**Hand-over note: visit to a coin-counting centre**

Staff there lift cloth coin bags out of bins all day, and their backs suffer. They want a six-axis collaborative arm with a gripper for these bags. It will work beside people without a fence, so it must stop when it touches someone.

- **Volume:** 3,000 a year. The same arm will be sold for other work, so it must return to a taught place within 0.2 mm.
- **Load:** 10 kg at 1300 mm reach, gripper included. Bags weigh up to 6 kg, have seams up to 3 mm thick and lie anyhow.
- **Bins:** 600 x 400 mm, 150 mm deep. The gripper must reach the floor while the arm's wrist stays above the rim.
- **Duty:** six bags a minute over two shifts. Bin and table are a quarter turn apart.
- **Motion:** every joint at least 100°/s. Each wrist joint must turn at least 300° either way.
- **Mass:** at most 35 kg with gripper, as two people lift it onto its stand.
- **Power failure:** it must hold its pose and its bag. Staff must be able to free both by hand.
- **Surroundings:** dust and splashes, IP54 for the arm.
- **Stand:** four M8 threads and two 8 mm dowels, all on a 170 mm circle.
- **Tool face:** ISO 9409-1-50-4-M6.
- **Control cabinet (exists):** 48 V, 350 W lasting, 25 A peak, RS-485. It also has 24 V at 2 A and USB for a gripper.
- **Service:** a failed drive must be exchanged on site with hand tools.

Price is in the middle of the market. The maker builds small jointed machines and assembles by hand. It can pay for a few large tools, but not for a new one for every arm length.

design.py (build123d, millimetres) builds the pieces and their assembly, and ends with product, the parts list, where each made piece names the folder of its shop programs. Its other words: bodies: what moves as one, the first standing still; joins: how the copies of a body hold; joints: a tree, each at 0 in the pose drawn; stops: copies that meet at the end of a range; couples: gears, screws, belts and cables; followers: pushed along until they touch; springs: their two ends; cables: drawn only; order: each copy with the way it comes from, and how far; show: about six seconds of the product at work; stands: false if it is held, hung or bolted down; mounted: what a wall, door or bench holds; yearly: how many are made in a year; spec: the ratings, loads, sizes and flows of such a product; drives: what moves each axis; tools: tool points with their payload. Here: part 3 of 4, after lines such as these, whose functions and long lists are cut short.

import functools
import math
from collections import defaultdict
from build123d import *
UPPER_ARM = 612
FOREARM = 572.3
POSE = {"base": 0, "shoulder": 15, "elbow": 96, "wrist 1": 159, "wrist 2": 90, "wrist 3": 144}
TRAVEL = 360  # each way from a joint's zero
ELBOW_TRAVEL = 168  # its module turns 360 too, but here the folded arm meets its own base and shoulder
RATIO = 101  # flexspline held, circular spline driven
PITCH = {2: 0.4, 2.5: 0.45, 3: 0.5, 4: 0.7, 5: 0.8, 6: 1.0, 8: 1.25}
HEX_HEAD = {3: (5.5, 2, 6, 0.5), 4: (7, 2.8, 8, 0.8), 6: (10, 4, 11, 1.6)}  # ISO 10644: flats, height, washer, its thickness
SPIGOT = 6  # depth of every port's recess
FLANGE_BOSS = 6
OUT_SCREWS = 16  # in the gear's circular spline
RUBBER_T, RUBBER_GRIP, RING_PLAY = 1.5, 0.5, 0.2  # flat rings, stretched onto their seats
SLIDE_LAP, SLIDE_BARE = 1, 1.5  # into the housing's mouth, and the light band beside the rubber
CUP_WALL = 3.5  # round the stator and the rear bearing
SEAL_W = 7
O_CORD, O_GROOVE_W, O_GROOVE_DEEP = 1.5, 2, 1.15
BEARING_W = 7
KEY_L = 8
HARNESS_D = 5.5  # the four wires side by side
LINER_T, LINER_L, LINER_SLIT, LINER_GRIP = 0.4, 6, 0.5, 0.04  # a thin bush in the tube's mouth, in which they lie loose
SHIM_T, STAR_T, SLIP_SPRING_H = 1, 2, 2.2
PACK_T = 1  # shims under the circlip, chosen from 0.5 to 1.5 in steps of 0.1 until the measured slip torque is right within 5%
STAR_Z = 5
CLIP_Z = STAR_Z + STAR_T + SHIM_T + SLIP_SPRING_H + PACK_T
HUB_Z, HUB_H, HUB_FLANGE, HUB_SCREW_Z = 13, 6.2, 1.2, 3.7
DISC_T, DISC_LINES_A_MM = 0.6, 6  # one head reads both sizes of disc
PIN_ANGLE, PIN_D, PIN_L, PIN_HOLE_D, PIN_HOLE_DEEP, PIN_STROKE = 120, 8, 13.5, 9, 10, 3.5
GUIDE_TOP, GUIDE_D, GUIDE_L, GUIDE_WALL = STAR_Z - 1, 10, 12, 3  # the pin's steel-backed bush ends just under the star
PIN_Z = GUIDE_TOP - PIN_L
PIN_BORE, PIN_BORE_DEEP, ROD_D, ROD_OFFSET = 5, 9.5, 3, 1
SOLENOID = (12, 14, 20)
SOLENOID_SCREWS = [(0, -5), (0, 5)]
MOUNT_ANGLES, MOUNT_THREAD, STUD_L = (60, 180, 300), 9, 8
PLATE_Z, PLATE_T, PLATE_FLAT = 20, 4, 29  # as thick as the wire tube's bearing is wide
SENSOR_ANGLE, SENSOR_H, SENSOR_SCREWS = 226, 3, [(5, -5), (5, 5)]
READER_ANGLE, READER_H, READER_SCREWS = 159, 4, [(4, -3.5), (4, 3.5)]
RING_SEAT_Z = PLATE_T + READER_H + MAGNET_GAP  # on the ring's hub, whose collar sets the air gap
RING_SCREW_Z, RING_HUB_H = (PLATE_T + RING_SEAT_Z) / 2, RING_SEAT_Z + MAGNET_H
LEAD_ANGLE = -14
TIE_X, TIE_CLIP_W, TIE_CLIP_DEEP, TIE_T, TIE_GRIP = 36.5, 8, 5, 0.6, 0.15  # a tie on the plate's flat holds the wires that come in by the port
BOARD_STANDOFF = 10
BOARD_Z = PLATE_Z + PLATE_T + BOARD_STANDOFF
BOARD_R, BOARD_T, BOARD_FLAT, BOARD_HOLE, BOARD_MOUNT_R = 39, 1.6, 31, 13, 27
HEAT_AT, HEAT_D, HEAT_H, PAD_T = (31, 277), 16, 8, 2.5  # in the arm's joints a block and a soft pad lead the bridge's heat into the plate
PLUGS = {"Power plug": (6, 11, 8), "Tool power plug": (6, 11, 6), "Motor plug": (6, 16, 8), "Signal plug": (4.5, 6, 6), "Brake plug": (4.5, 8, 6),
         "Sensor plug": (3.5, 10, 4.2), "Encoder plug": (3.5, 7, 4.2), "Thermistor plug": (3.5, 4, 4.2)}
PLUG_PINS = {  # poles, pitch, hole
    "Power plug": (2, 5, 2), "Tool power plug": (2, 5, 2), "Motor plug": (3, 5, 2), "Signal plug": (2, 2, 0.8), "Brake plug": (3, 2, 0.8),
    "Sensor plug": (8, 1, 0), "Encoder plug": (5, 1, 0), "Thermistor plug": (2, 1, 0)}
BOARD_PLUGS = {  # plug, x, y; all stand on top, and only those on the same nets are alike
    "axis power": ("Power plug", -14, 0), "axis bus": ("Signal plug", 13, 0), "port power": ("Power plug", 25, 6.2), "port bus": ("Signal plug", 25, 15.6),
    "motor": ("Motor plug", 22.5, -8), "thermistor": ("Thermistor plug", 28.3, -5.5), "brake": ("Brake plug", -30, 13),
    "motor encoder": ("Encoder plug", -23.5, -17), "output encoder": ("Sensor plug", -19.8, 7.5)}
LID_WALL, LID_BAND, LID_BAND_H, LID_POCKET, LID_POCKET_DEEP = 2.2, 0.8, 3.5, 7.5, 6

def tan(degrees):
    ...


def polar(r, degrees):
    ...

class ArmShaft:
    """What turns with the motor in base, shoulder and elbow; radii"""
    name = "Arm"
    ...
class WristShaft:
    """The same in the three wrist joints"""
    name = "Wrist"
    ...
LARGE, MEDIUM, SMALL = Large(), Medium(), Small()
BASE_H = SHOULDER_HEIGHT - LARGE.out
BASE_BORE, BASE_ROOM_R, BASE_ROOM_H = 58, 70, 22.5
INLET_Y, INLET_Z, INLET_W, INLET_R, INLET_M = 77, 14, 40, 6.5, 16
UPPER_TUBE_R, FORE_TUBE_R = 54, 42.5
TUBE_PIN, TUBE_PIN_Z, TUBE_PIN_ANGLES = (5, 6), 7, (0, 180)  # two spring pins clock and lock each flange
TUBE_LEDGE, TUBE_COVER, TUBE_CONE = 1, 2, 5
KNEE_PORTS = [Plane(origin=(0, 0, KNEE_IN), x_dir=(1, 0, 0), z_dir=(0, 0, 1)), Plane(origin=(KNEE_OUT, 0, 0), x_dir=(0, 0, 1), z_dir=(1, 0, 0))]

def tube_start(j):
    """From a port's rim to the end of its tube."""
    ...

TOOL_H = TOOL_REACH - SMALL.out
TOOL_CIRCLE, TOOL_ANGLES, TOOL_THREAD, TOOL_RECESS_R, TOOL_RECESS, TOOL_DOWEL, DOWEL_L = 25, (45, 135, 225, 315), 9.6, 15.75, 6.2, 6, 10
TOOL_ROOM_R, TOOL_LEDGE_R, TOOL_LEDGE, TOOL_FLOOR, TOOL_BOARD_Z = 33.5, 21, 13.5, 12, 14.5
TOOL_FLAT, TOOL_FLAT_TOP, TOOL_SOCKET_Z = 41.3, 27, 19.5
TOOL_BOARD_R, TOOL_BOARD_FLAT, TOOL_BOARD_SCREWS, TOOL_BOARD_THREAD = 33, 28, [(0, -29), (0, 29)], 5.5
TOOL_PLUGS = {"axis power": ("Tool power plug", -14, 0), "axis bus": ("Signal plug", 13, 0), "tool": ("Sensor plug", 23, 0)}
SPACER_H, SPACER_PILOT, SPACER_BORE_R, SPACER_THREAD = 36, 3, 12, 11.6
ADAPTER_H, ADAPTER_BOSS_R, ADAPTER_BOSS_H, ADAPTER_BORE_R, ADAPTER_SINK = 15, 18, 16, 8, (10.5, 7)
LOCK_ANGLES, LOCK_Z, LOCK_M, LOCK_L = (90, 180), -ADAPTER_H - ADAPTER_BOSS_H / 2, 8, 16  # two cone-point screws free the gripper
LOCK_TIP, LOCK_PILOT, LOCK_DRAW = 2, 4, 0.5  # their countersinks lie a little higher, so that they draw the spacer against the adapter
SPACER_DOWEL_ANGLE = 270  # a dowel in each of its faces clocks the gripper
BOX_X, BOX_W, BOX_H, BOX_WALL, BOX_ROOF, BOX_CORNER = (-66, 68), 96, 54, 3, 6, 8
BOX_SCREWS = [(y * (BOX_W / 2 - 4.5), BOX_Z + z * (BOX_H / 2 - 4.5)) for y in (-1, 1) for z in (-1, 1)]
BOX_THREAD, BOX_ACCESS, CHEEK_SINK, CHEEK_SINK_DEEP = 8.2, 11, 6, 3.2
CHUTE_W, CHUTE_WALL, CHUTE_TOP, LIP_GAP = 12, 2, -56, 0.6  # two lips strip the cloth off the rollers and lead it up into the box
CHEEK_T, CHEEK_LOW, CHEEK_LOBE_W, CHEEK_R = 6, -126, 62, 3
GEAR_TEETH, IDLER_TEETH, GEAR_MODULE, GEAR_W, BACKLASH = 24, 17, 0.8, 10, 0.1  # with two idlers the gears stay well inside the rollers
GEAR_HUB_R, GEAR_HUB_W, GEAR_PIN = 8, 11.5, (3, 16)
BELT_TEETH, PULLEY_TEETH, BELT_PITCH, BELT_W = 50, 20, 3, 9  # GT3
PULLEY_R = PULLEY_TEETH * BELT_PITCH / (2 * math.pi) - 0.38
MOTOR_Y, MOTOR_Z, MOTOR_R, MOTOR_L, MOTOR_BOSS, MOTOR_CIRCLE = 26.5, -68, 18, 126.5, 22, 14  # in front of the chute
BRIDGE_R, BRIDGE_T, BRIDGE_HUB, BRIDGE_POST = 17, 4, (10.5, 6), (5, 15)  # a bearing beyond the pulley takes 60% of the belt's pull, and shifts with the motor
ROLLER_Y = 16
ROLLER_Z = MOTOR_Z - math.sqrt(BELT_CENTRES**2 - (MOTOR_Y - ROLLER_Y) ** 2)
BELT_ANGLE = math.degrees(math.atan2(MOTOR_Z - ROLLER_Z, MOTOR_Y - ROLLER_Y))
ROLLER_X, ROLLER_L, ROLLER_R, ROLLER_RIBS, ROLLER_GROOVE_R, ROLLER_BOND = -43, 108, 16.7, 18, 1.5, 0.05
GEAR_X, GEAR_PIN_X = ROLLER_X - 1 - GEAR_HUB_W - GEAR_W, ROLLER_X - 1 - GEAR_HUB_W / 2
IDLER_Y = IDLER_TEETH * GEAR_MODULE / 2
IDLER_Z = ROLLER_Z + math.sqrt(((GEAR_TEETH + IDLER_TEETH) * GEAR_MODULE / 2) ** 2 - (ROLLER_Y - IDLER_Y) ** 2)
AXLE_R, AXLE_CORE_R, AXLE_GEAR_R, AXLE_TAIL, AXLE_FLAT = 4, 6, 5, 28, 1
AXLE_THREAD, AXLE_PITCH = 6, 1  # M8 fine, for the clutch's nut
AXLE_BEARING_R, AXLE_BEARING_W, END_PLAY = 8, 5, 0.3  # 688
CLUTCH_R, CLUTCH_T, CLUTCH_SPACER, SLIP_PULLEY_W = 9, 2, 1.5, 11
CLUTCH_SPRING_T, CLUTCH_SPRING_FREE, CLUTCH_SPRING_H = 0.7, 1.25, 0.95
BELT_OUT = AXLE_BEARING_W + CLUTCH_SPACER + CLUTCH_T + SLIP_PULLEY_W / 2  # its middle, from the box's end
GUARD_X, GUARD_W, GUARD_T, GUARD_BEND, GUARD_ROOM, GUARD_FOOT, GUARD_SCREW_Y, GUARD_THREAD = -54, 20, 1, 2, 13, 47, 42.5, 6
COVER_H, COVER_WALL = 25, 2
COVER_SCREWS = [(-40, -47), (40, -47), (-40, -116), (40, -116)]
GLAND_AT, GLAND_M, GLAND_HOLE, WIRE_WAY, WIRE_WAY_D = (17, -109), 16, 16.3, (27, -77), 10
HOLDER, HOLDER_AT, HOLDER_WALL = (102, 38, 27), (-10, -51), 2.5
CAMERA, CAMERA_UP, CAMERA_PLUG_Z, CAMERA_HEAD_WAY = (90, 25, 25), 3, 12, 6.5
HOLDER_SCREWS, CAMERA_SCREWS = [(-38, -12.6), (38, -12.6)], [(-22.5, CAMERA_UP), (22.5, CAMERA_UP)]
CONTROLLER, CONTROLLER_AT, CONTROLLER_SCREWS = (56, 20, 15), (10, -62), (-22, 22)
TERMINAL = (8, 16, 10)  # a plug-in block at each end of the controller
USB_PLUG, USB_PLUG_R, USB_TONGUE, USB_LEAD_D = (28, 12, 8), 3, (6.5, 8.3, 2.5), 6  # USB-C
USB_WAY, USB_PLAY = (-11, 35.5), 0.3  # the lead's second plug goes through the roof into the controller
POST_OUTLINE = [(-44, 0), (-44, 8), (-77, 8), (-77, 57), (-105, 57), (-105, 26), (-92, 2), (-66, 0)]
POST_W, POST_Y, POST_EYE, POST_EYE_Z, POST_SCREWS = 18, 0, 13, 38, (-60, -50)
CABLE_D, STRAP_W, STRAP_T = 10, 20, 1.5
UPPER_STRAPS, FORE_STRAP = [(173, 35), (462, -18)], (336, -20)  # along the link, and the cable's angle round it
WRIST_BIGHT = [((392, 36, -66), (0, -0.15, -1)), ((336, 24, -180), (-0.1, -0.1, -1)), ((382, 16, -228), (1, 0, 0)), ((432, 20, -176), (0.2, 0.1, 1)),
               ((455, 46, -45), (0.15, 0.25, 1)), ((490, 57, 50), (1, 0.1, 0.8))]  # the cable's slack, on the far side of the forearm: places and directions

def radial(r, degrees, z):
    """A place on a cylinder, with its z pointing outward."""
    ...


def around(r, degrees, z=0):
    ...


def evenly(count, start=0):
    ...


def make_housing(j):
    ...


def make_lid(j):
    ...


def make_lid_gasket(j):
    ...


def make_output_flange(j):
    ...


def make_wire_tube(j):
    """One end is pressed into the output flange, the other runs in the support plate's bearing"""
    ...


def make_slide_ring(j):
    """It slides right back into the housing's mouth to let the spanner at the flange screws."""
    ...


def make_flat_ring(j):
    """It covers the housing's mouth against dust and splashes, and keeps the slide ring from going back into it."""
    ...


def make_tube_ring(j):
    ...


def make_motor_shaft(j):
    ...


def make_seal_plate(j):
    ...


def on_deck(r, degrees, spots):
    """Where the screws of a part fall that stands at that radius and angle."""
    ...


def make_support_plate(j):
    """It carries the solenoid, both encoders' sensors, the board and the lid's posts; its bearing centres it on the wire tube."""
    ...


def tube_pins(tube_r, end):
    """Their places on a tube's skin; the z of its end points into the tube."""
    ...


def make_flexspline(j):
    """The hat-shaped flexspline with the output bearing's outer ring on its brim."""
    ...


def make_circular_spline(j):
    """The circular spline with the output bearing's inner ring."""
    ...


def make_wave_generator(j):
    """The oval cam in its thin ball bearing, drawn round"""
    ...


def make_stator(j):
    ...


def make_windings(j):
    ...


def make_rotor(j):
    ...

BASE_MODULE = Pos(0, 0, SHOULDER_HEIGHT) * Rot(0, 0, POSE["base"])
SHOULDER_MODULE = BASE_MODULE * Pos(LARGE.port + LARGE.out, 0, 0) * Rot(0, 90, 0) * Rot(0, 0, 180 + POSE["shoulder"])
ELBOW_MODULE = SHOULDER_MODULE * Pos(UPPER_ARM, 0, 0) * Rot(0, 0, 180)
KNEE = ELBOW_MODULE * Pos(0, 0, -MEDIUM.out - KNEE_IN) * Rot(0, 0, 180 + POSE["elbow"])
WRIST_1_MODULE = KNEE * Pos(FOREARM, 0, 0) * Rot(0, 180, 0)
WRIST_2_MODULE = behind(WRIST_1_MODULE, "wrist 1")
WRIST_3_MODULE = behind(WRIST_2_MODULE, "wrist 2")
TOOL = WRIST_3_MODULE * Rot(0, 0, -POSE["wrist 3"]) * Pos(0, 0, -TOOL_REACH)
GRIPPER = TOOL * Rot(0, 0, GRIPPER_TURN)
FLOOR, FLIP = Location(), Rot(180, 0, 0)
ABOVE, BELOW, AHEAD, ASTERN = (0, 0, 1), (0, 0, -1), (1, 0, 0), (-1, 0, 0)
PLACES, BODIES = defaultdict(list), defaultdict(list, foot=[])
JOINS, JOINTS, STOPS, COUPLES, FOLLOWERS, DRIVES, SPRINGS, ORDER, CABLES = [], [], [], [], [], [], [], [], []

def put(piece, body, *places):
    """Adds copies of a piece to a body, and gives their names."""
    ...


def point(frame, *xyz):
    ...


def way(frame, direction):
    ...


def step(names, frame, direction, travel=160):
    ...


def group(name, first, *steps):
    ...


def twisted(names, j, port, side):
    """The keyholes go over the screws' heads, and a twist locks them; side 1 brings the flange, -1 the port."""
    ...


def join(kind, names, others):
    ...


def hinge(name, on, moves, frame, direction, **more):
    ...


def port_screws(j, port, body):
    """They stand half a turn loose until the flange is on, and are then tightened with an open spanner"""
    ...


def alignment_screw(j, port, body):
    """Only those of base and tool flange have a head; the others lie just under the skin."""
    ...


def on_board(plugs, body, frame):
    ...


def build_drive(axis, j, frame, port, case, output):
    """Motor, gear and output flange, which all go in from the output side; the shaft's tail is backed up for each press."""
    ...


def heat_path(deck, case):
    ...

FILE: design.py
def build_deck(axis, j, frame, case, output):
    """Brake, encoders and board, which all go in from the lid's side."""
    s, rotor_body, star_body, pin_body, plunger_body = j.shaft, f"{axis} rotor", f"{axis} star", f"{axis} brake pin", f"{axis} brake"
    deck = frame * Pos(0, 0, j.deck)
    at = lambda z: deck * Pos(0, 0, z)
    pin_at = lambda z: deck * around(j.pin_r, PIN_ANGLE, z)
    rod_at = lambda z: deck * around(j.rod_r, PIN_ANGLE, z)
    mounts = lambda r, z: [deck * around(r, a, z) for a in MOUNT_ANGLES]
    top = PLATE_Z + PLATE_T
    stack = [("friction washer", STAR_Z - SHIM_T), ("brake star", STAR_Z), ("friction washer", STAR_Z + STAR_T),
             *[("slip spring", CLIP_Z - PACK_T - SLIP_SPRING_H + k * s.slip_strip) for k in range(j.slip_nest)], ("shim pack", CLIP_Z - PACK_T), ("circlip", CLIP_Z)]
    slip = [put(f"{j.name if piece == 'slip spring' else s.name} {piece}", star_body if piece == "brake star" else rotor_body, at(z)) for piece, z in stack]
    hinge(star_body, rotor_body, star_body, at(STAR_Z + STAR_T / 2), ABOVE, holds_by=slip[2] + slip[1])  # it slips when the pin stops it at speed
    hub = put(f"{s.name} encoder hub", rotor_body, at(HUB_Z))
    disc = put(f"{s.name} encoder disc", rotor_body, at(HUB_Z + HUB_FLANGE))
    hub_screw = put("Set screw M3x4", rotor_body, deck * radial(s.tail - s.tab_deep + 4, 0, HUB_Z + HUB_SCREW_Z))
    spring = put("Brake spring", case, pin_at(-PIN_HOLE_DEEP))
    pin = put("Brake pin", pin_body, pin_at(PIN_Z))
    plunger = put("Solenoid plunger", plunger_body, rod_at(top))
    solenoid = put("Solenoid frame", case, rod_at(top)) + put("Solenoid coil", case, rod_at(top + 4))
    solenoid_screws = put("Cap screw M2x6", case, *[rod_at(PLATE_Z) * Pos(*spot) * FLIP for spot in SOLENOID_SCREWS])
    standoffs = put(f"Standoff {PLATE_Z}", case, *mounts(s.mount_r, 0))
    plate = put(f"{j.name} support plate", case, at(PLATE_Z))
    sensor_at, reader_at = deck * around(j.sensor_r, SENSOR_ANGLE, PLATE_Z) * FLIP, deck * around(s.magnet_r, READER_ANGLE, top)
    sensor = put("Motor encoder sensor", case, sensor_at)
    sensor_screws = put("Cap screw M2x6", case, *[sensor_at * Pos(*spot, SENSOR_H) for spot in SENSOR_SCREWS])
    reader = put("Output encoder reader", case, reader_at)
    reader_screws = put("Cap screw M2x8", case, *[reader_at * Pos(*spot, READER_H) for spot in READER_SCREWS])
    plate_screws = put("Cap screw M3x10", case, *mounts(s.mount_r, top)) if s is ArmShaft else []
    bearing = put(f"Bearing {s.ring_bearing} outer", case, at(PLATE_Z)) + put(f"Bearing {s.ring_bearing} inner", output, at(PLATE_Z))
    ring_hub = put(f"{s.name} ring hub", output, at(PLATE_Z))
    magnet = put(f"{s.name} magnet ring", output, at(PLATE_Z + RING_SEAT_Z))
    ring_screw = put("Set screw M3x3", output, deck * radial(s.tube + 3, 0, PLATE_Z + RING_SCREW_Z))
    spacers = put(f"Standoff {BOARD_STANDOFF}", case, *mounts(BOARD_MOUNT_R, top))
    posts = [put(f"Standoff {post}", case, deck * around(j.post_r, a, top))[0] for a, post in j.posts]
    board = put("Drive board", case, at(BOARD_Z))
    plugs = on_board(BOARD_PLUGS, case, at(BOARD_Z))
    board_screws = put("Cap screw M3x6", case, *mounts(BOARD_MOUNT_R, BOARD_Z + BOARD_T))
    tie = put("Wire tie", case, deck * Pos(0, j.tie_y, PLATE_Z))
    for kind, names, on in (("glue", disc, hub), ("glue", magnet, ring_hub), ("glue", bearing[:1], plate), ("solder", plugs, board), ("clamp", tie, plate)):
        join(kind, names, on)
    JOINTS.extend({"name": body, "type": "slide", "on": case, "moves": body, "at": point(place, 0, 0, 0), "axis": way(deck, ABOVE), "range": [0, PIN_STROKE]}
                  for body, place in ((plunger_body, rod_at(top)), (pin_body, pin_at(0))))
    FOLLOWERS.append({"joint": pin_body, "between": pin + plunger, "toward": 1})
    STOPS.extend({"joint": plunger_body, "at": end, "between": plunger + solenoid[:1]} for end in (0, PIN_STROKE))
    SPRINGS.append({"copy": spring[0], "from": [case, point(pin_at(-PIN_HOLE_DEEP), 0, 0, 0)], "to": [pin_body, point(pin_at(PIN_Z + PIN_BORE_DEEP), 0, 0, 0)]})
    DRIVES.append({"joint": plunger_body, "by": solenoid[:1] + plunger, "rated": 2, "peak": 4, "speed": 200})
    hub_group = group(f"{axis} encoder", hub, step(disc, deck, ABOVE))
    ring_group = group(f"{axis} ring", ring_hub, step(magnet, deck, ABOVE))
    plate_group = group(f"{axis} plate", plate, *[step(names, deck, ABOVE) for names in (bearing, reader, reader_screws, solenoid + plunger)],
                        *[step(names, deck, BELOW) for names in (solenoid_screws, sensor, sensor_screws)], step(tie, deck, AHEAD), *(heat_path(deck, case) if s is ArmShaft else []))
    board_group = group(f"{axis} board", board, step(plugs, deck, ABOVE))
    return [*[step(names, deck, ABOVE) for names in (*slip, hub_group)], step(hub_screw, deck, AHEAD),
            *[step(names, deck, ABOVE) for names in (standoffs, spring, pin, plate_group, ring_group, plate_screws + spacers)], step(ring_screw, deck, AHEAD),
            *[step(names, deck, ABOVE) for names in (posts, board_group, board_screws)]]


def build_module(axis, j, frame, port, case, output):
    """A whole joint, built aside, with its harness threaded and the flange screws standing in its own port."""
    housing, steps = build_drive(axis, j, frame, port, case, output)
    steps += build_deck(axis, j, frame, case, output)
    bush = put(f"{j.shaft.name} harness bush", output, port * Pos(0, 0, -SPIGOT - FLANGE_BOSS))
    join("press", bush, [name for name in BODIES[output] if name.startswith(f"{j.name} wire tube")])
    steps.append(step(bush, frame, BELOW, 20))
    travel = ELBOW_TRAVEL if axis == "elbow" else TRAVEL
    on, moves = (output, case) if j is LARGE else (case, output)
    hinge(axis, on, moves, frame * Pos(0, 0, j.gear_face + j.gear_w / 2), BELOW if j is SMALL else ABOVE, range=[-travel - POSE[axis], travel - POSE[axis]])
    return group(f"{axis} module", housing, *steps, port_screws(j, frame * j.port_plane.location, case))


def close_lid(j, frame, body):
    """The wires have come through the open tube and board with their plugs on; only now does the slit grommet go round them."""
    grommet = put("Board grommet", body, frame * Pos(0, 0, j.deck + BOARD_Z + BOARD_T))
    gasket = put(f"{j.name} lid gasket", body, frame * j.rim_plane.location)
    lid = put(f"{j.name} lid", body, frame)
    screws = put("Lid screw", body, *[frame * around(j.post_r, a, j.plate_top + post + LID_WALL) for a, post in j.posts])
    join("glue", gasket, [gasket[0].replace("lid gasket", "housing")])  # the foam is self-adhesive
    ORDER.extend(step(names, frame, ABOVE, 70) for names in (grommet, gasket, lid, screws))


def build_tube(piece, tube_r, body, *ends):
    """A tube with a flange bonded and pinned into each end; the pins set the two joints' axes parallel."""
    tube, steps = put(piece, body, ends[0][2] * Pos(0, 0, tube_start(ends[0][1]))), []
    for name, j, port in ends:
        flange, places = put(name, body, port), tube_pins(tube_r - 0.2, port * Pos(0, 0, tube_start(j)))
        pins = put("Tube pin", body, *places)
        join("glue", flange, tube)
        join("press", pins, flange)
        steps += [step(flange, port, BELOW, 40), *[step([pin], place, ABOVE, 20) for pin, place in zip(pins, places)]]
    return group(piece.lower(), tube, *steps)


def tube_ring(j, port, body):
    """It hides the screws."""
    return {"put": put(f"{j.name} tube ring", body, port * Pos(0, 0, j.lip - TUBE_LEDGE + 0.1)), "in_place": "opened"}


def flat_ring(j, port, body):
    ring = put(f"{j.name} flat ring", body, port * Pos(0, 0, j.lip + SLIDE_BARE + RING_PLAY / 2))
    join("press", ring, [ring[0].replace("flat", "slide")])
    return {"put": ring, "in_place": "opened"}


MODULES = [("base", LARGE, BASE_MODULE, "turret", "foot"), ("shoulder", LARGE, SHOULDER_MODULE, "upper arm", "turret"), ("elbow", MEDIUM, ELBOW_MODULE, "upper arm", "forearm"),
           ("wrist 1", SMALL, WRIST_1_MODULE, "forearm", "inner wrist"), ("wrist 2", SMALL, WRIST_2_MODULE, "inner wrist", "outer wrist"), ("wrist 3", SMALL, WRIST_3_MODULE, "outer wrist", "hand")]

def build_arm():
    own = [frame * j.port_plane.location for _, j, frame, _, _ in MODULES]
    knee_in, knee_out = (KNEE * plane.location for plane in KNEE_PORTS)
    mates = [Pos(0, 0, BASE_H), own[0], knee_in, own[4], own[5], TOOL * Pos(0, 0, TOOL_H)]
    base = put("Base", "foot", FLOOR)
    modules = [build_module(axis, j, frame, mate, case, output) for (axis, j, frame, case, output), mate in zip(MODULES, mates)]
    upper = build_tube("Upper arm tube", UPPER_TUBE_R, "upper arm", ("Shoulder tube flange", LARGE, own[1]), ("Elbow tube flange", MEDIUM, own[2]))
    fore = build_tube("Forearm tube", FORE_TUBE_R, "forearm", ("Forearm tube flange", MEDIUM, knee_out), ("Wrist tube flange", SMALL, own[3]))
    knee = group("counterpart", put("Elbow counterpart", "forearm", KNEE), port_screws(MEDIUM, knee_in, "forearm"), port_screws(MEDIUM, knee_out, "forearm"))
    socket_at, inlet_at, board_at = TOOL * radial(TOOL_FLAT, 0, TOOL_SOCKET_Z), radial(INLET_Y, 90, INLET_Z), TOOL * Pos(0, 0, TOOL_BOARD_Z)
    board, plugs = put("Tool board", "hand", board_at), on_board(TOOL_PLUGS, "hand", board_at)
    join("solder", plugs, board)
    tool = group("tool flange", put("Tool flange", "hand", TOOL), step(put("Board washer", "hand", *[TOOL * Pos(*spot, TOOL_LEDGE) for spot in TOOL_BOARD_SCREWS]), TOOL, ABOVE),
                 step(group("tool board", board, step(plugs, TOOL, ABOVE)), TOOL, ABOVE),
                 step(put("Cap screw M2.5x6", "hand", *[board_at * Pos(*spot, BOARD_T) for spot in TOOL_BOARD_SCREWS]), TOOL, ABOVE),
                 step(put("Tool connector", "hand", socket_at), socket_at, ABOVE), step(put("Connector cap", "hand", socket_at * Pos(0, 0, 2.5)), socket_at, ABOVE),
                 port_screws(SMALL, mates[5], "hand"))
    ORDER.extend([{"put": base}, step(put("Base connector", "foot", inlet_at), inlet_at, ABOVE), port_screws(LARGE, mates[0], "foot")])
    chain = [(modules[0], LARGE, mates[0], 1, "foot"), (modules[1], LARGE, own[0], 1, "turret"), (upper, LARGE, own[1], 1, "upper arm"), (modules[2], MEDIUM, own[2], -1, "upper arm"),
             (knee, MEDIUM, knee_in, -1, "forearm"), (fore, MEDIUM, knee_out, 1, "forearm"), (modules[3], SMALL, own[3], -1, "forearm"),
             (modules[4], SMALL, own[4], -1, "inner wrist"), (modules[5], SMALL, own[5], -1, "outer wrist"), (tool, SMALL, mates[5], -1, "hand")]
    for names, j, port, side, body in chain:
        turning = [case for (_, _, _, case, _), mate in zip(MODULES, mates) if mate is port]
        ORDER.extend([twisted(names, j, port, side), alignment_screw(j, port, body), flat_ring(j, port, *turning) if turning else tube_ring(j, port, body)])
    for _, j, frame, case, _ in MODULES:
        close_lid(j, frame, case)


def in_gripper(origin, x_dir, z_dir):
    return GRIPPER * Plane(origin=origin, x_dir=x_dir, z_dir=z_dir).location


HOLDER_FRAME = in_gripper((HOLDER_AT[0], -BOX_W / 2, HOLDER_AT[1]), AHEAD, (0, -1, 0))
USB_SOCKET = in_gripper((*USB_WAY, CONTROLLER_AT[1] + CONTROLLER[1] / 2), BELOW, (0, 1, 0))


def tool_screws(z):
    return step(put("Cap screw M6x16", "hand", *[TOOL * around(TOOL_CIRCLE, a, z) * FLIP for a in TOOL_ANGLES]), TOOL, BELOW)


def build_gripper_box():
    camera = put("Camera", "hand", HOLDER_FRAME * Pos(0, CAMERA_UP, HOLDER_WALL))
    holder = group("camera", put("Camera holder", "hand", HOLDER_FRAME), step(camera, HOLDER_FRAME, ABOVE),
                   step(put("Button screw M3x6", "hand", *[HOLDER_FRAME * Pos(*spot) * FLIP for spot in CAMERA_SCREWS]), HOLDER_FRAME, BELOW),
                   step(put("Camera plug", "hand", HOLDER_FRAME * Pos(-CAMERA[0] / 2, CAMERA_UP + 4, CAMERA_PLUG_Z)), HOLDER_FRAME, ASTERN))
    wall = in_gripper((CONTROLLER_AT[0], BOX_W / 2 - BOX_WALL, CONTROLLER_AT[1]), AHEAD, (0, 1, 0))
    spacer, seats = put("Gripper spacer", "hand", TOOL), [TOOL * around(TOOL_CIRCLE, SPACER_DOWEL_ANGLE, z) for z in (-ADAPTER_H - TOOL_RECESS, TOOL_RECESS - SPACER_H - DOWEL_L)]
    dowels = put("Dowel", "hand", *seats)
    join("press", dowels, spacer)
    spacer = group("spacer", spacer, step(dowels[:1], TOOL, ABOVE), step(dowels[1:], TOOL, BELOW))
    box = group("gripper box", put("Gripper box", "hand", GRIPPER), step(spacer, TOOL, ABOVE), tool_screws(-SPACER_H - BOX_ROOF), step(holder, HOLDER_FRAME, ABOVE),
                step(put("Button screw M3x6", "hand", *[HOLDER_FRAME * Pos(*spot, HOLDER_WALL) for spot in HOLDER_SCREWS]), HOLDER_FRAME, ABOVE),
                step(put("Gripper controller", "hand", wall), GRIPPER, AHEAD),
                step(put("Button screw M3x6", "hand", *[wall * Pos(x, 0, BOX_WALL) for x in CONTROLLER_SCREWS]), wall, ABOVE),
                step(put("Camera plug", "hand", USB_SOCKET), GRIPPER, ABOVE),
                step(put("Cable post", "hand", in_gripper((0, POST_Y + POST_W / 2, -SPACER_H), AHEAD, (0, -1, 0))), GRIPPER, ABOVE),
                step(put("Cap screw M4x12", "hand", *[GRIPPER * Pos(x, POST_Y, POST_OUTLINE[1][1] - SPACER_H) for x in POST_SCREWS]), GRIPPER, ABOVE))
    return box


def gear_train():
    """Body, teeth and frame of each wheel, from the front roller to the rear one; each is turned into mesh with the one before."""
    wheels = [("front roller", GEAR_TEETH, -ROLLER_Y, ROLLER_Z), ("front idler", IDLER_TEETH, -IDLER_Y, IDLER_Z),
              ("rear idler", IDLER_TEETH, IDLER_Y, IDLER_Z), ("rear roller", GEAR_TEETH, ROLLER_Y, ROLLER_Z)]
    turns = [0]
    for (_, driver, y0, z0), (_, driven, y1, z1) in zip(wheels, wheels[1:]):
        toward = math.degrees(math.atan2(y1 - y0, z0 - z1))
        turns.append((toward + 180 + ((toward - turns[-1]) * driver - 180) / driven) % (360 / driven))
    return [(body, teeth, in_gripper((0, y, z), BELOW, AHEAD) * Rot(0, 0, turn)) for (body, teeth, y, z), turn in zip(wheels, turns)]


def build_motor_pulley(motor_at):
    """The bridge centres itself on its bearing; then it is pulled up with the motor until the belt is taut, and the four screws clamp both."""
    at = lambda z: motor_at * Pos(0, 0, z)
    circle = lambda z: [motor_at * around(MOTOR_CIRCLE, a, z) for a in TOOL_ANGLES]
    motor, seat = put("Gear motor", "hand", motor_at) + put("Gear motor shaft", "gripper motor", motor_at), CHEEK_T + BRIDGE_POST[1]
    pulley, screw = put("Pulley", "gripper motor", at(BELT_OUT)), put("Set screw M4x5", "gripper motor", motor_at * radial(AXLE_R - AXLE_FLAT + 5, 0, BELT_OUT))
    belt = put("Belt", "hand", at(BELT_OUT - BELT_W / 2) * Rot(0, 0, 180 + 45))
    bearing = put("Bearing 688 inner", "gripper motor", at(seat)) + put("Bearing 688 outer", "hand", at(seat))
    posts, bridge, screws = put("Bridge post", "hand", *circle(CHEEK_T)), put("Bearing bridge", "hand", at(seat)), put("Cap screw M3x30", "hand", *circle(seat + BRIDGE_T))
    join("glue", bearing[:1], motor[1:])
    hinge("gripper", "hand", "gripper motor", motor_at, BELOW)
    DRIVES.append({"joint": "gripper", "by": motor, "rated": 2, "peak": 2.8, "speed": 300, "brake": True})
    return pulley, belt, [step(motor, motor_at, BELOW), step(pulley, motor_at, ABOVE), step(screw, motor_at, AHEAD),
                          {"put": belt, "in_place": "wound"},  # the endless belt is only hung over this pulley
                          *[step(names, motor_at, ABOVE) for names in (bearing, posts, bridge, screws)]]


def build_clutch(axle):
    """It limits the rollers' pull, and lets them be turned back while the motor's brake is on; the nut sets its torque."""
    at, body = lambda z: axle * Pos(0, 0, BOX_X[0] - z) * FLIP, "front roller"
    face = BELT_OUT + SLIP_PULLEY_W / 2
    spacer, washers = put("Clutch spacer", body, at(AXLE_BEARING_W)), put("Clutch washer", body, at(AXLE_BEARING_W + CLUTCH_SPACER), at(face))
    pulley, rims = put("Slip pulley", "slip pulley", at(BELT_OUT)), face + CLUTCH_T + CLUTCH_SPRING_H
    springs = put("Clutch spring", body, at(rims - CLUTCH_SPRING_FREE / 2), at(rims + CLUTCH_SPRING_FREE / 2) * FLIP)
    nut = put("Clutch nut", body, at(rims + CLUTCH_SPRING_H))
    hinge("slip pulley", body, "slip pulley", at(BELT_OUT), BELOW, holds_by=washers[1:] + pulley)
    return pulley, [step(names, axle, BELOW, 40) for names in (spacer, washers[:1], pulley, washers[1:], springs[:1], springs[1:], nut)]


def build_gripper_drive():
    """The belt turns the front roller, and four gears turn the rear one against it."""
    left, right = in_gripper((BOX_X[0], 0, 0), (0, -1, 0), ASTERN), in_gripper((BOX_X[1], 0, 0), (0, 1, 0), AHEAD)
    sunk = lambda cheek: step(put("Cap screw M3x10", "hand", *[cheek * Pos(*spot, CHEEK_T - CHEEK_SINK_DEEP) for spot in BOX_SCREWS]), cheek, ABOVE)
    cheek, train = put("Drive cheek", "hand", left), gear_train()
    pulley, belt, steps = build_motor_pulley(left * Pos(MOTOR_Y, MOTOR_Z) * Rot(0, 0, BELT_ANGLE - 45))
    gears = [put("Roller gear" if teeth == GEAR_TEETH else "Idler gear", body, frame * Pos(0, 0, GEAR_X)) for body, teeth, frame in train]
    for (body, _, frame), gear in zip(train[1:3], gears[1:3]):
        pin = put("Idler pin", "hand", frame * Pos(0, 0, BOX_X[0]))
        join("press", pin, cheek)
        hinge(body, "hand", body, frame * Pos(0, 0, GEAR_X + GEAR_W / 2), ABOVE)
        steps.insert(0, step(group(body, pin, step(gear, frame, BELOW)), frame, ABOVE))
    steps = [step(group("drive cheek", cheek, *steps), left, ABOVE), sunk(left)]
    for piece, (body, _, frame), gear in zip(("Front axle", "Rear axle"), train[::3], gears[::3]):
        seats = [frame * Pos(0, 0, BOX_X[0] - AXLE_BEARING_W), frame * Pos(0, 0, BOX_X[1] - END_PLAY)]
        axle, core, roller = put(piece, body, frame), put("Roller core", body, frame * Pos(0, 0, ROLLER_X)), put("Roller", body, frame * Pos(0, 0, ROLLER_X))
        pin = put("Gear pin", body, frame * radial(GEAR_HUB_R, 0, GEAR_PIN_X))
        inner, outer = put("Bearing 688 inner", body, *seats), put("Bearing 688 outer", "hand", *seats)
        for kind, names, on in (("glue", core, axle), ("glue", roller, core), ("press", inner + pin, axle)):
            join(kind, names, on)
        hinge(body, "hand", body, frame, ABOVE)
        steps.append(step(group(body, axle, step(core, frame, ABOVE), step(roller, frame, ABOVE), step(gear, frame, BELOW), step(pin, frame, AHEAD),
                                step([inner[0], outer[0]], frame, BELOW), step([inner[1], outer[1]], frame, ABOVE)), frame, ABOVE, 180))
    guard_screws = put("Button screw M3x6", "hand", *[GRIPPER * Pos(GUARD_X, y, -SPACER_H - BOX_H - GUARD_T) * FLIP for y in (-GUARD_SCREW_Y, GUARD_SCREW_Y)])
    steps += [step(put("Idle cheek", "hand", right), right, ABOVE), sunk(right), step(put("Gear guard", "hand", GRIPPER), GRIPPER, BELOW), step(guard_screws, GRIPPER, BELOW)]
    slip_pulley, clutch = build_clutch(train[0][2])
    cover_at = left * Pos(0, 0, CHEEK_T)
    gland_at = cover_at * Pos(-GLAND_AT[0], GLAND_AT[1], COVER_H)
    cover = group("belt cover", put("Belt cover", "hand", cover_at), step(put("Gland", "hand", gland_at), left, ABOVE), step(put("Gland nut", "hand", gland_at * Pos(0, 0, -COVER_WALL - 4)), left, BELOW))
    steps += [*clutch, step(cover, left, ABOVE, 40), step(put("Cap screw M3x6", "hand", *[cover_at * Pos(*spot, COVER_WALL) for spot in COVER_SCREWS]), left, ABOVE)]
    COUPLES.append({"follows": "front roller", "drive": "gripper", "between": slip_pulley + pulley, "belt": belt[0]})
    COUPLES.extend({"follows": train[k + 1][0], "drive": train[k][0], "ratio": -train[k][1] / train[k + 1][1], "between": gears[k + 1] + gears[k]} for k in range(3))
    return steps


def build_gripper():
    """It is built whole on the bench, and goes onto the adapter's boss."""
    gripper = group("gripper", build_gripper_box(), *build_gripper_drive())
    adapter, dowel = put("Gripper adapter", "hand", TOOL), put("Dowel", "hand", TOOL * Pos(TOOL_CIRCLE, 0, -TOOL_RECESS))
    join("press", dowel, adapter)  # m6 in H7 is only a driving fit; the tool flange shuts it in
    adapter = group("adapter", adapter, step(dowel, TOOL, ABOVE))
    locks = [TOOL * radial(ADAPTER_BOSS_R - (LOCK_M - LOCK_TIP) / 2 + LOCK_DRAW + LOCK_L, a, LOCK_Z) for a in LOCK_ANGLES]
    ORDER.extend([step(adapter, TOOL, BELOW), tool_screws(ADAPTER_SINK[1] - ADAPTER_H), step(gripper, TOOL, BELOW),
                  *[step(put("Lock screw", "hand", lock), lock, ABOVE, 60) for lock in locks]])


STRAPS = [("upper arm", SHOULDER_MODULE * Plane.YZ.offset(x).location * Rot(0, 0, a), UPPER_TUBE_R) for x, a in UPPER_STRAPS]
STRAPS.append(("forearm", KNEE * Plane.YZ.offset(FORE_STRAP[0]).location * Rot(0, 0, FORE_STRAP[1]), FORE_TUBE_R))
FLOOR_PLUG = Plane(origin=(82, 100, 10), z_dir=(-0.6, 1, 0)).location

build_arm()
build_gripper()
for strap_body, strap_at, _ in STRAPS:
    strap = put(f"{strap_body.capitalize()} strap", strap_body, strap_at)
    join("tie", strap, [f"{strap_body.capitalize()} tube-1"])  # wound on, and closed by its hooks
    ORDER.append({"put": strap, "in_place": "wound"})
ORDER.append(step(put("Gripper cable plug", "foot", FLOOR_PLUG), FLOOR_PLUG, ABOVE))  # it lies by the foot, where the cable runs on to the cabinet

# ---- Cables ----
WIRES = [("red plastic", "power", 0.5, (-0.5, 1.3)), ("black plastic", "power", -0.5, (-0.5, -1.3)),  # pole, place in the tube
         ("white plastic", "bus", 0.5, (1.4, 0.6)), ("black plastic", "bus", -0.5, (1.4, -0.6))]  # this pair is twisted
WIRE_D, THIN_WIRE_D, WIRE_BEND = 2.6, 1, 8  # 2.5 mm2, and 0.14 mm2 for the bus
# The wires lie loose in the tube, and run on in a slack loop that shares their twist and gives them the length for a full turn
PORT_LOOP, CUP_GAP = [(-23, 11), (-23, -14), (18, -14)], 5.5  # y and z in the next joint's port, beside its stator's cup
BASE_LOOP = [(0, 0), (0, -35), (35, -35), (35, 35), (0, 35), (0, BASE_ROOM_R)]
TOOL_LOOPS = {"power": [(-11, 19), (-27, 19)], "bus": [(5, 22), (19, 22)]}  # one pole to each side; they let the tool flange come 40 off with its plugs in


def lay(d, finish, radius, corners):
    """A cable along straight runs between (body, point) corners, bent to a radius at each."""
    spots = [Vector(*spot) for _, spot in corners]
    runs = [(b - a).normalized() for a, b in zip(spots, spots[1:])]
    through = [(corners[0][0], spots[0], runs[0])]
    for (body, _), spot, before, after in zip(corners[1:], spots[1:], runs, runs[1:]):
        back = radius * tan(before.get_angle(after) / 2)
        through += [(body, spot - before * back, before), (body, spot + after * back, after)] if back > 0.05 else [(body, spot, after)]
    through.append((corners[-1][0], spots[-1], runs[-1]))
    CABLES.append({"d": d, "finish": finish, "through": [[body, [round(v, 3) for v in spot], [round(v, 5) for v in run]] for body, spot, run in through]})


def drape(d, finish, spots):
    """A hanging cable through (body, frame, point, direction)."""
    CABLES.append({"d": d, "finish": finish, "through": [[body, point(frame, *spot), way(frame, tuple(Vector(*run).normalized()))] for body, frame, spot, run in spots]})


def plug_mouth(plugs, name, board_z, side, pole=0):
    """Where a wire enters a plug, on its +x or -x side, so many pitches from the middle."""
    kind, x0, y0 = plugs[name]
    wide, _, high = PLUGS[kind]
    return x0 + side * (wide / 2 - 0.4), y0 + pole * PLUG_PINS[kind][1], board_z + BOARD_T + high - 1.6


def beside(start, corners):
    """One wire of the bundle whose middle passes the corners; it keeps the place that it has at the start."""
    spots = [Vector(*spot) for _, spot in corners]
    runs = [(b - a).normalized() for a, b in zip(spots, spots[1:])]
    wire, at = [], Vector(*start)
    for (body, _), spot, before, after in zip(corners[1:], spots[1:], runs, runs[1:] + runs[-1:]):
        at += before * ((spot - at).dot(before + after) / before.dot(before + after))
        wire.append((body, list(at)))
    return wire


def axis_run(module, plug, pole, lane):
    """From the board's middle plug through the grommet, and down the wire tube."""
    _, j, frame, case, output = module
    mouth = plug_mouth(BOARD_PLUGS, f"axis {plug}", j.deck + BOARD_Z, -math.copysign(1, lane[0]), pole)
    return [(case, point(frame, *mouth)), (case, point(frame, *lane, mouth[2])), (output, point(frame, *lane, -j.out))]


def port_run(module, plug, pole, arrival, loop):
    """From the port, round a loop if it has one, up past the stator's cup and through the tie to the board's outer plug."""
    _, j, frame, case, _ = module
    mouth, x = plug_mouth(BOARD_PLUGS, f"port {plug}", j.deck + BOARD_Z, 1, pole), j.stator_r + CUP_WALL + CUP_GAP
    middle = [(j.port, 0, 0), (x, 0, 0), *[(x, *spot) for spot in loop]]
    middle += [(*middle[-1][:2], j.deck + 1), (TIE_X, j.tie_y, j.deck + HUB_Z), (TIE_X, j.tie_y, j.plate_top + 4)]
    return beside(arrival, [(case, point(frame, *spot)) for spot in middle]) + [(case, point(frame, *spot)) for spot in ((TIE_X, *mouth[1:]), mouth)]


def lay_chain(finish, plug, pole, lane):
    """One wire of the set that runs from the base's connector, board by board, to the tool."""
    down = [axis_run(module, plug, pole, lane) for module in MODULES]
    into = lambda k, run, loop=(): run + port_run(MODULES[k], plug, pole, run[-1][1], loop)
    middle = [("upper arm", point(SHOULDER_MODULE, UPPER_ARM / 2, lane[1], lane[0]))]
    bend = point(KNEE.inverse(), *down[2][-1][1])
    tool = plug_mouth(TOOL_PLUGS, f"axis {plug}", TOOL_BOARD_Z, math.copysign(1, lane[0]), pole)
    tool_loop = [lane, *[(x, math.copysign(y, pole)) for x, y in TOOL_LOOPS[plug]], (TOOL_LOOPS[plug][-1][0], tool[1]), tool[:2]]
    runs = [down[0] + beside(down[0][-1][1], [("foot", (0, 0, BASE_H)), *[("foot", (*spot, INLET_Z)) for spot in BASE_LOOP]]),
            into(0, down[1], PORT_LOOP), into(2, into(1, middle)[::-1]),
            into(3, down[2] + [("forearm", point(KNEE, *bend[:2], bend[0])), ("forearm", point(KNEE, FOREARM / 2, bend[1], bend[0]))]),
            into(4, down[3], PORT_LOOP), into(5, down[4], PORT_LOOP),
            down[5][:-1] + [("hand", point(TOOL, *lane, TOOL_H)), *[("hand", point(TOOL, *spot, tool[2])) for spot in tool_loop]]]
    for run in runs:
        lay(*((THIN_WIRE_D, finish, WIRE_BEND / 2) if plug == "bus" else (WIRE_D, finish, WIRE_BEND)), run)


def lay_module(j, frame, case):
    """Motor phases, the thermistor's twin lead, solenoid leads and the two encoders' flat cables."""
    board, inside = j.deck + BOARD_Z, lambda *spots: [(case, point(frame, *spot)) for spot in spots]
    for plug, pole, colour, d, lane in (("motor", -1, "red", j.lead_hole / 4, (0.12, -0.2)), ("motor", 0, "white", j.lead_hole / 4, (-0.12, 0)),
                                        ("motor", 1, "black", j.lead_hole / 4, (0.12, 0.2)), ("thermistor", 0, "yellow", 0.9, (-0.15, 0.3))):
        x, y = (middle + share * j.lead_hole for middle, share in zip(polar(j.lead_r, LEAD_ANGLE), lane))
        mouth = plug_mouth(BOARD_PLUGS, plug, board, 1, pole)
        out = max(x, BOARD_FLAT + 2.5)
        lay(d, f"{colour} plastic", 3.2 * d, inside((x, y, j.cup - 1.5), (x, y, j.deck - 4), (out, mouth[1], j.deck + 14), (out, *mouth[1:]), mouth))
    for k, colour in ((-1, "red"), (1, "black")):
        mouth = plug_mouth(BOARD_PLUGS, "brake", board, 1, k)
        lay(0.9, f"{colour} plastic", 3, inside((*on_deck(j.rod_r, PIN_ANGLE, [(k, SOLENOID[1] / 2)])[0], mouth[2]), mouth))
    mouth, under, round_r = plug_mouth(BOARD_PLUGS, "motor encoder", board, 0, -3.1), j.deck + PLATE_Z - SENSOR_H + 1, j.plate_r + 3.5  # round the edges of plate and board
    lay(0.8, "grey plastic", 3, inside(*[(*polar(r, SENSOR_ANGLE), z) for r, z in ((j.sensor_r + 7.5, under), (round_r, under), (round_r, mouth[2]))], mouth))
    mouth, low, r = plug_mouth(BOARD_PLUGS, "output encoder", board, 1), j.plate_top + READER_H / 2, j.shaft.magnet_r + 3  # up through the solenoid's notch
    (side,), (notch,) = on_deck(r, READER_ANGLE, [(0, READER_SCREWS[0][1] - 2.5)]), on_deck(r, PIN_ANGLE, [(0, 2)])
    lay(0.8, "grey plastic", 3, inside((*side, low), (*notch, low), (*notch, mouth[2]), mouth))


def lay_gripper():
    lower, upper, fore = [[(body, frame, (tube_r + CABLE_D / 2 + 0.5, 0, edge * STRAP_W / 2), ABOVE) for edge in (-1, 1)] for body, frame, tube_r in STRAPS]
    cover_x, eye = BOX_X[0] - CHEEK_T - COVER_H, (POST_Y, POST_EYE_Z - SPACER_H)
    hand = lambda *spots: [("hand", GRIPPER, *spot) for spot in spots]
    drape(CABLE_D, "black rubber", [
        ("foot", FLOOR_PLUG, (0, 0, 0), BELOW), ("foot", FLOOR, (112, 10, 5), (0.05, -1, 0)), ("foot", FLOOR, (118, -52, 16), (0, -1, 0.35)), ("turret", FLOOR, (131, -82, 71), (0.5, -0.1, 1)),
        ("upper arm", SHOULDER_MODULE, (40, 82, -2), (1, 0, 0.52)), ("upper arm", SHOULDER_MODULE, (105, 78, 27), (1, -0.2, 0.3)), *lower,
        ("upper arm", SHOULDER_MODULE, (295, 59, 19), (1, 0.05, -0.27)), *upper,
        ("upper arm", FLOOR, (164, -246, 577), (-0.1, -1, -0.5)), ("upper arm", FLOOR, (134, -300, 521), (-0.5, -0.5, -0.85)),
        ("forearm", FLOOR, (77, -360, 438), (-0.8, -1, -0.15)), ("forearm", FLOOR, (30, -402, 500), (-0.15, -0.05, 1)), *fore,
        *[("forearm", KNEE, *spot) for spot in WRIST_BIGHT], *hand(((53, 105, 15), (-0.38, -0.85, -0.38)), ((10, 57, 0), (-1, -0.55, 0)), ((-31, 31, 1), (-1, -0.9, 0)),
        ((POST_OUTLINE[2][0] + 2, *eye), ASTERN), ((POST_OUTLINE[4][0], *eye), ASTERN), ((-163, 8, -52), BELOW), ((cover_x - 12, *GLAND_AT), AHEAD), ((cover_x + 8, *GLAND_AT), AHEAD))])
    y, z, (x0, x1) = BOX_W / 2 - BOX_WALL - CONTROLLER[2] / 2, CONTROLLER_AT[1], (CONTROLLER_AT[0] + k * (CONTROLLER[0] / 2 + TERMINAL[0]) for k in (-1, 1))
    drape(4, "black rubber", hand(((cover_x + 8, *GLAND_AT), (1, 0.2, 0.6)), ((BOX_X[0] - CHEEK_T / 2, *WIRE_WAY), (1, 0.2, 0.5)), ((x0, y, z), AHEAD)))
    tail, (across, up) = BOX_X[0] + MOTOR_L - 5, polar(MOTOR_R, 45)
    drape(3, "black rubber", hand(((x1, y, z), AHEAD), ((tail + 5, y / 2, z + 7), (0, -1, 0.5)), ((tail, 0, CHUTE_TOP + 7), (0, -1, 0)), ((tail, across - MOTOR_Y, MOTOR_Z + up), (0, -1, -1))))
    plug = point(GRIPPER.inverse() * HOLDER_FRAME, -CAMERA[0] / 2 - USB_PLUG[0], CAMERA_UP + 4, CAMERA_PLUG_Z)
    drape(USB_LEAD_D, "#e8843c plastic", hand((plug, ASTERN), ((-103, -50, -22), (0, 0.4, 1)), ((-58, -26, 8), (0.8, 0.6, 0)), ((-38, 4, 2), (0.35, 0.9, -0.2)),
                                              ((-26, 23, -3), (1, 0.9, -0.25)), (point(GRIPPER.inverse() * USB_SOCKET, -USB_PLUG[0], 0, 0), BELOW)))


for wire in WIRES:
    lay_chain(*wire)
for _, size, module_at, case_body, _ in MODULES:
    lay_module(size, module_at, case_body)
lay(2, "grey plastic", 6, [("hand", point(TOOL, *spot)) for spot in (plug_mouth(TOOL_PLUGS, "tool", TOOL_LEDGE, 1), (TOOL_FLAT - 7, 0, TOOL_SOCKET_Z))])
lay_gripper()

# ---- Pieces ----
PIECES = {}
GREY, BLUE, BLACK = "#85827f paint", "#a3c8e0 plastic", "#232326 paint"


def made(name, material, finish, **more):
    PIECES[name] = {"folder": name.lower().replace(" ", "_"), "material": material, "finish": finish, **more}


def bought(name, sold_as, material, finish, grams, **more):
    PIECES[name] = {"bought": sold_as, "material": material, "finish": finish, "grams": round(grams, 1), **more}


def thread(male, d, start, end, spot=(0, 0), pitch=None):
    return {"male": male, "d": d, "pitch": pitch or PITCH[d], "from": [*spot, start], "to": [*spot, end]}


def list_joint_pieces(j):
    for piece, material, finish in (("housing", "aluminium A380", GREY), ("lid", "PP", BLUE), ("lid gasket", "foam", "black rubber"), ("output flange", "aluminium 7075-T6", "aluminium"),
                                    ("wire tube", "aluminium 6063-T6", "aluminium"), ("slide ring", "PTFE", "light grey plastic"), ("flat ring", "rubber NBR", "black rubber"),
                                    ("tube ring", "rubber NBR", "black rubber"), ("motor shaft", "alloy steel 42CrMo4", "bright steel"), ("seal plate", "aluminium 6061-T6", "aluminium"),
                                    ("support plate", "aluminium 5052-H32", "aluminium")):
        made(f"{j.name} {piece}", material, finish)
    gear = f"strain wave reducer, hat unit {j.gear_size} with crossed roller bearing, 100 to 1, {j.rated} N m average, {j.peak} N m peak"
    bought(f"{j.name} flexspline", gear, "alloy steel", "blackened steel", 0.46 * j.gear_grams)
    bought(f"{j.name} circular spline", gear, "alloy steel", "bright steel", 0.43 * j.gear_grams,
           threads=[thread(False, j.gear_m, j.spline_face, j.spline_face + j.out_length - 3, polar(j.out_circle, a)) for a in evenly(OUT_SCREWS)])
    bought(f"{j.name} wave generator", gear, "bearing steel", "steel", 0.11 * j.gear_grams)
    motor = f"frameless torque motor {2 * j.stator_r:g} x {j.stack}, bore {2 * j.shaft.rotor_seat:g}, 48 V, {j.peak_amps} A peak, {j.motor_nm} N m"
    motor += f", back EMF {j.motor_nm / j.peak_amps * math.radians(j.speed) * RATIO:.0f} V at {j.speed * RATIO / 6:.0f} rpm, with thermistor"
    bought(f"{j.name} stator", motor, "laminated silicon steel", "steel", 0.5 * j.motor_grams)
    bought(f"{j.name} windings", motor, "copper, potted", "copper", 0.17 * j.motor_grams)
    bought(f"{j.name} rotor", motor, "steel ring with neodymium magnets", "nickel", 0.33 * j.motor_grams)
    bought(f"{j.name} flange screw", f"hexagon screw with captive washer ISO 10644 M{j.port_m}x{j.port_length}", "stainless steel 304", "stainless steel", 0.0105 * j.port_m**2 * j.port_length,
           threads=[thread(True, j.port_m, 0, HEX_HEAD[j.port_m][3] - j.port_length)])
    bought(f"{j.name} slip spring", f"wave spring washer for a shaft of {2 * j.shaft.tail}, {j.slip_n / j.slip_nest:.0f} N at {j.slip_n / j.slip_nest / j.shaft.slip_rate:.1f} of travel", "spring steel", "bright steel",
           0.024 * j.shaft.slip_strip * (j.shaft.shim_r**2 - j.shaft.tail**2), flexible=True)
    PIECES[f"{j.name} O ring"] = {"bought": f"ORING {j.o_ring}x{O_CORD}"}


def list_shaft_pieces(s):
    made(f"{s.name} brake star", "steel C45", "blackened steel")
    made(f"{s.name} encoder hub", "aluminium 6061-T6", "aluminium")
    made(f"{s.name} ring hub", "aluminium 6061-T6", "aluminium")
    made(f"{s.name} friction washer", "phosphor bronze", "bronze")
    d, lines = 2 * s.tail, round(DISC_LINES_A_MM * 2 * math.pi * (s.disc_r - 2.5), -1)
    for number, inner, outer, wide in ((s.bearing, s.journal, s.bearing_r, BEARING_W), (s.ring_bearing, s.ring_journal, s.ring_bearing_r, PLATE_T)):
        for ring, share in (("inner", 0.35), ("outer", 0.65)):
            bought(f"Bearing {number} {ring}", f"deep groove ball bearing {number}-2RS, {2 * inner:g} x {2 * outer:g} x {wide}", "bearing steel", "bright steel",
                   0.017 * share * (outer**2 - inner**2) * wide)
    bought(f"{s.name} bearing spring", f"wave spring washer for a bore of {2 * s.bearing_r:g}, {s.preload_n / s.preload_nest:.0f} N at {s.preload_give} of travel", "spring steel", "bright steel",
           0.12 * s.strip * s.bearing_r, flexible=True)
    bought(f"{s.name} harness bush", f"slit nylon edge bush for a bore of {2 * s.tube_bore:g}, {LINER_L} long", "PA6", "black plastic", 0.018 * s.tube_bore, flexible=True)
    bought(f"{s.name} shim pack", f"shim washers DIN 988 {d} x {2 * s.shim_r:g}, {PACK_T} in all", "spring steel", "bright steel", 0.0247 * PACK_T * (s.shim_r**2 - s.tail**2))
    bought(f"{s.name} circlip", f"shaft circlip DIN 471 {d} x {s.clip_t}, groove {2 * s.clip_groove:g} x {s.clip_slot}", "spring steel", "blackened steel", 0.0034 * d * d, flexible=True)
    bought(f"{s.name} key", f"parallel key DIN 6885 A {s.key} x {s.key} x {KEY_L}", "steel C45", "steel", 0.06 * s.key**2)
    bought(f"{s.name} lip seal", f"rotary shaft seal {2 * s.rotor_seat:g} x {2 * s.seal_r:g} x {SEAL_W}, type A, nbr", "rubber NBR", "black rubber", 0.4 * s.seal_r)
    bought(f"{s.name} encoder disc", f"reflective code disc {2 * s.disc_r:g} x {2 * s.hub_r:g}, {lines:.0f} lines", "stainless steel 304", "chrome", 0.015 * (s.disc_r**2 - s.hub_r**2))
    bought(f"{s.name} magnet ring", f"absolute encoder ring {2 * s.magnet_r:g} x {2 * s.ring_journal:g}, two magnetic tracks", "stainless steel 430", "blackened steel",
           0.03 * (s.magnet_r**2 - s.ring_journal**2))

def list_other_pieces():
    for name in ("Base", "Shoulder tube flange", "Elbow tube flange", "Forearm tube flange", "Wrist tube flange", "Tool flange", "Connector cap", "Heat block", "Bearing bridge"):
        made(name, "aluminium 6061-T6", "aluminium")
    for name in ("Upper arm tube", "Forearm tube"):
        made(name, "aluminium 6063-T6", "aluminium")
    for name in ("Gripper adapter", "Gripper spacer", "Drive cheek", "Idle cheek", "Cable post"):
        made(name, "aluminium 6061-T6", BLACK)
    for name, material, finish in (("Elbow counterpart", "aluminium A356", GREY), ("Brake pin", "steel C45", "bright steel"), ("Brake spring", "spring steel", "steel"),
                                   ("Drive board", "FR4", "green plastic"), ("Tool board", "FR4", "green plastic"), ("Gripper box", "aluminium 6063-T6", BLACK),
                                   ("Front axle", "stainless steel 303", "stainless steel"), ("Rear axle", "stainless steel 303", "stainless steel"), ("Roller", "rubber NBR", "#1f3f8a plastic"),
                                   ("Roller core", "foam", "beige rubber"), ("Idler gear", "phosphor bronze", "bronze"), ("Idler pin", "stainless steel 303", "stainless steel"),
                                   ("Roller gear", "steel C45", "blackened steel"), ("Gear guard", "steel DC01", BLACK), ("Belt cover", "ABS", "#232326 plastic"), ("Camera holder", "ABS", "#232326 plastic")):
        made(name, material, finish)
    made("Clutch washer", "phosphor bronze", "bronze")
    PIECES["Front axle"]["threads"] = [thread(True, 2 * AXLE_R, BOX_X[0] - AXLE_TAIL, BOX_X[0] - AXLE_TAIL + AXLE_THREAD, pitch=AXLE_PITCH)]
    standard = {"Lid screw": "ISO7380 M3x8", "Alignment screw": "ISO4026 M3x6", "Base alignment screw": "ISO7380 M3x6", "Tool alignment screw": "ISO7380 M3x6", "Dowel": "ISO2338 6x10",
                "Clutch nut": f"ISO4035 M{2 * AXLE_R}x{AXLE_PITCH}"}
    for name in PLACES:
        kind, _, size = name.rpartition(" ")
        if iso := {"Cap screw": "ISO4762", "Button screw": "ISO7380", "Set screw": "ISO4026"}.get(kind):
            standard[name] = f"{iso} {size}"
        elif kind == "Standoff":
            bought(name, f"male-female hexagon standoff M3 x {size} + {STUD_L}, 5.5 across flats, brass", "brass, nickel plated", "nickel", 0.22 * int(size),
                   threads=[thread(True, 3, 0, -STUD_L), thread(False, 3, int(size), int(size) - 7)])
    PIECES.update({name: {"bought": iso} for name, iso in standard.items()})
    for name in ("Lid screw", "Base alignment screw", "Tool alignment screw"):
        PIECES[name]["finish"] = "stainless steel"
    bought("Board washer", "insulating washer 2.7 x 6 x 1, nylon", "PA6", "white plastic", 0.1)
    bought("Lock screw", f"set screw with cone point ISO 4027 M{LOCK_M}x{LOCK_L}", "alloy steel", "blackened steel", 4, threads=[thread(True, LOCK_M, 0, (LOCK_M - LOCK_TIP) / 2 - LOCK_L)])
    solenoid, motor = "push solenoid 12 V, 3 W, frame 20 x 14 x 12, 2 N, stroke 3.5, with rod", "DC motor with planetary gearbox 100 to 1, encoder and power-off brake, 36 across, 24 V, 60 rpm, 3 N m"
    bought("Solenoid frame", solenoid, "zinc steel", "zinc steel", 8, threads=[thread(False, 2, 0, 4, spot) for spot in SOLENOID_SCREWS])
    bought("Solenoid coil", solenoid, "copper wire", "blue plastic", 6)
    bought("Solenoid plunger", solenoid, "nickel-plated steel", "steel", 4)
    bought("Motor encoder sensor", "reflective optical encoder head, 3.3 V, A B Z", "PBT-GF30", "black plastic", 1.5)
    bought("Output encoder reader", "absolute magnetic encoder head, 3.3 V, SPI, 18 bit", "PBT-GF30", "black plastic", 1.5)
    for name, (poles, pitch, _) in PLUG_PINS.items():
        amps = {5: 30, 2: 2, 1: 1}[pitch]
        bought(name, f"keyed board socket with plug, {poles} poles, {pitch} mm pitch, {PLUGS[name][2]} high, {amps} A", "PA6", "white plastic", 0.0025 * math.prod(PLUGS[name]))
    bought("Board grommet", f"slit rubber grommet, bore {HARNESS_D}, hole {BOARD_HOLE}, panel {BOARD_T}", "rubber NBR", "black rubber", 0.7)
    bought("Gap pad", f"self-adhesive thermal gap pad {HEAT_D} x {PAD_T}, 3 W/m K", "silicone", "grey rubber", 1.5)
    bought("Pin bush", f"wrapped composite bush {PIN_D} x {GUIDE_D} x {GUIDE_L}", "mild steel strip with sintered bronze and PTFE lining", "steel", 2.5)
    for name, (d, length) in (("Tube pin", TUBE_PIN), ("Gear pin", GEAR_PIN)):
        bought(name, f"slotted spring pin ISO 8752 {d} x {length}, heavy duty", "spring steel", "blackened steel", 0.0038 * d * d * length)
    bought("Tool connector", "circular connector M8, 8 pins, panel, 30 V, 1.5 A", "brass, nickel plated", "nickel", 5, threads=[thread(True, 8, 0, -7, pitch=1), thread(True, 8, 2.5, 9, pitch=1)])
    bought("Base connector", "circular connector M17, 5 pins, panel, 60 V, 20 A", "brass, nickel plated", "nickel", 35, threads=[thread(True, INLET_M, 0, BASE_ROOM_R - INLET_Y, pitch=1.5)])
    bought("Gear motor", motor, "steel and zinc", "steel", 480, threads=[thread(False, 3, 0, -7, polar(MOTOR_CIRCLE, a)) for a in TOOL_ANGLES])
    bought("Gear motor shaft", motor, "steel C45", "steel", 11)
    bought("Pulley", f"timing pulley GT3 3 mm, {PULLEY_TEETH} teeth, 9 mm belt, bore 8, no hub", "aluminium 6061", "aluminium", 7,
           threads=[{"male": False, "d": 4, "pitch": PITCH[4], "from": [AXLE_R, 0, 0], "to": [PULLEY_R, 0, 0]}])
    bought("Slip pulley", f"timing pulley GT3 3 mm, {PULLEY_TEETH} teeth, {SLIP_PULLEY_W} wide, plain bore 8, no flanges", "steel C45", "steel", 16)
    bought("Clutch spring", f"disc spring {2 * CLUTCH_R} x 8.2 x {CLUTCH_SPRING_T}, {CLUTCH_SPRING_FREE} high, 490 N at 0.3 of travel", "spring steel", "blackened steel", 1.1, flexible=True)
    bought("Clutch spacer", f"bearing spacer washer 8 x 11 x {CLUTCH_SPACER}", "stainless steel 304", "stainless steel", 0.5)
    bought("Bridge post", f"plain round spacer 3.2 x {BRIDGE_POST[0]} x {BRIDGE_POST[1]}", "aluminium 6061", "aluminium", 0.8)
    bought("Wire tie", "releasable cable tie with edge clip, panel 3 to 6, nylon", "PA6", "black plastic", 0.5, flexible=True)
    bought("Belt", f"timing belt GT3 3 mm, 9 wide, endless, {BELT_TEETH * BELT_PITCH} long", "rubber", "black rubber", 3.1, flexible=True)
    bought("Bearing 688 inner", "deep groove ball bearing 688-2RS, 8 x 16 x 5", "bearing steel", "bright steel", 1.3)
    bought("Bearing 688 outer", "deep groove ball bearing 688-2RS, 8 x 16 x 5", "bearing steel", "bright steel", 2.6)
    bought("Camera", "depth camera 90 x 25 x 25, USB-C, 5 V", "aluminium 6061", "#2b2b2e plastic", 72, threads=[thread(False, 3, 0, 4.5, (x, 0)) for x, _ in CAMERA_SCREWS])
    bought("Camera plug", "USB-C plug, moulded on its lead", "PVC", "#e8843c plastic", 5)
    bought("Gripper controller", "potted DC motor controller with brake output, USB hub, USB-C socket and plug-in terminals, 24 V, 3 A", "PBT-GF30", "black plastic", 30, threads=[thread(False, 3, 0, -7, (x, 0)) for x in CONTROLLER_SCREWS])
    bought("Gland", "cable gland M16 x 1.5, cable 4.5 to 10 mm, nylon", "PA6", "black plastic", 5, threads=[thread(True, GLAND_M, 0, -8, pitch=1.5)])
    bought("Gland nut", "lock nut M16 x 1.5, nylon", "PA6", "black plastic", 1, threads=[thread(False, GLAND_M, 0, 4, pitch=1.5)])
    bought("Gripper cable plug", "circular cable plug M17, 8 pins, 24 V and USB", "brass, nickel plated", "black plastic", 40)
    bought("Upper arm strap", "hook-and-loop strap 20 x 450", "fabric", "black fabric", 6, flexible=True)
    bought("Forearm strap", "hook-and-loop strap 20 x 350, with eye", "fabric", "black fabric", 5, flexible=True)


for size in (LARGE, MEDIUM, SMALL):
    list_joint_pieces(size)
for size in (ArmShaft, WristShaft):
    list_shaft_pieces(size)
list_other_pieces()


def copies(name, piece):
    return [place * piece for place in PLACES[name]]


if __name__ == "__main__":
    assembly = Compound(children=[
        *copies("Large housing", make_housing(LARGE)),  # Large housing
        *copies("Large lid", make_lid(LARGE)),  # Large lid
        *copies("Large lid gasket", make_lid_gasket(LARGE)),  # Large lid gasket
        *copies("Large output flange", make_output_flange(LARGE)),  # Large output flange
        *copies("Large wire tube", make_wire_tube(LARGE)),  # Large wire tube
        *copies("Large slide ring", make_slide_ring(LARGE)),  # Large slide ring
        *copies("Large flat ring", make_flat_ring(LARGE)),  # Large flat ring
        *copies("Large tube ring", make_tube_ring(LARGE)),  # Large tube ring
        *copies("Large motor shaft", make_motor_shaft(LARGE)),  # Large motor shaft
        *copies("Large seal plate", make_seal_plate(LARGE)),  # Large seal plate
        *copies("Large support plate", make_support_plate(LARGE)),  # Large support plate
        *copies("Large flexspline", make_flexspline(LARGE)),  # Large flexspline
        *copies("Large circular spline", make_circular_spline(LARGE)),  # Large circular spline
        *copies("Large wave generator", make_wave_generator(LARGE)),  # Large wave generator
        *copies("Large stator", make_stator(LARGE)),  # Large stator
        *copies("Large windings", make_windings(LARGE)),  # Large windings
        *copies("Large rotor", make_rotor(LARGE)),  # Large rotor
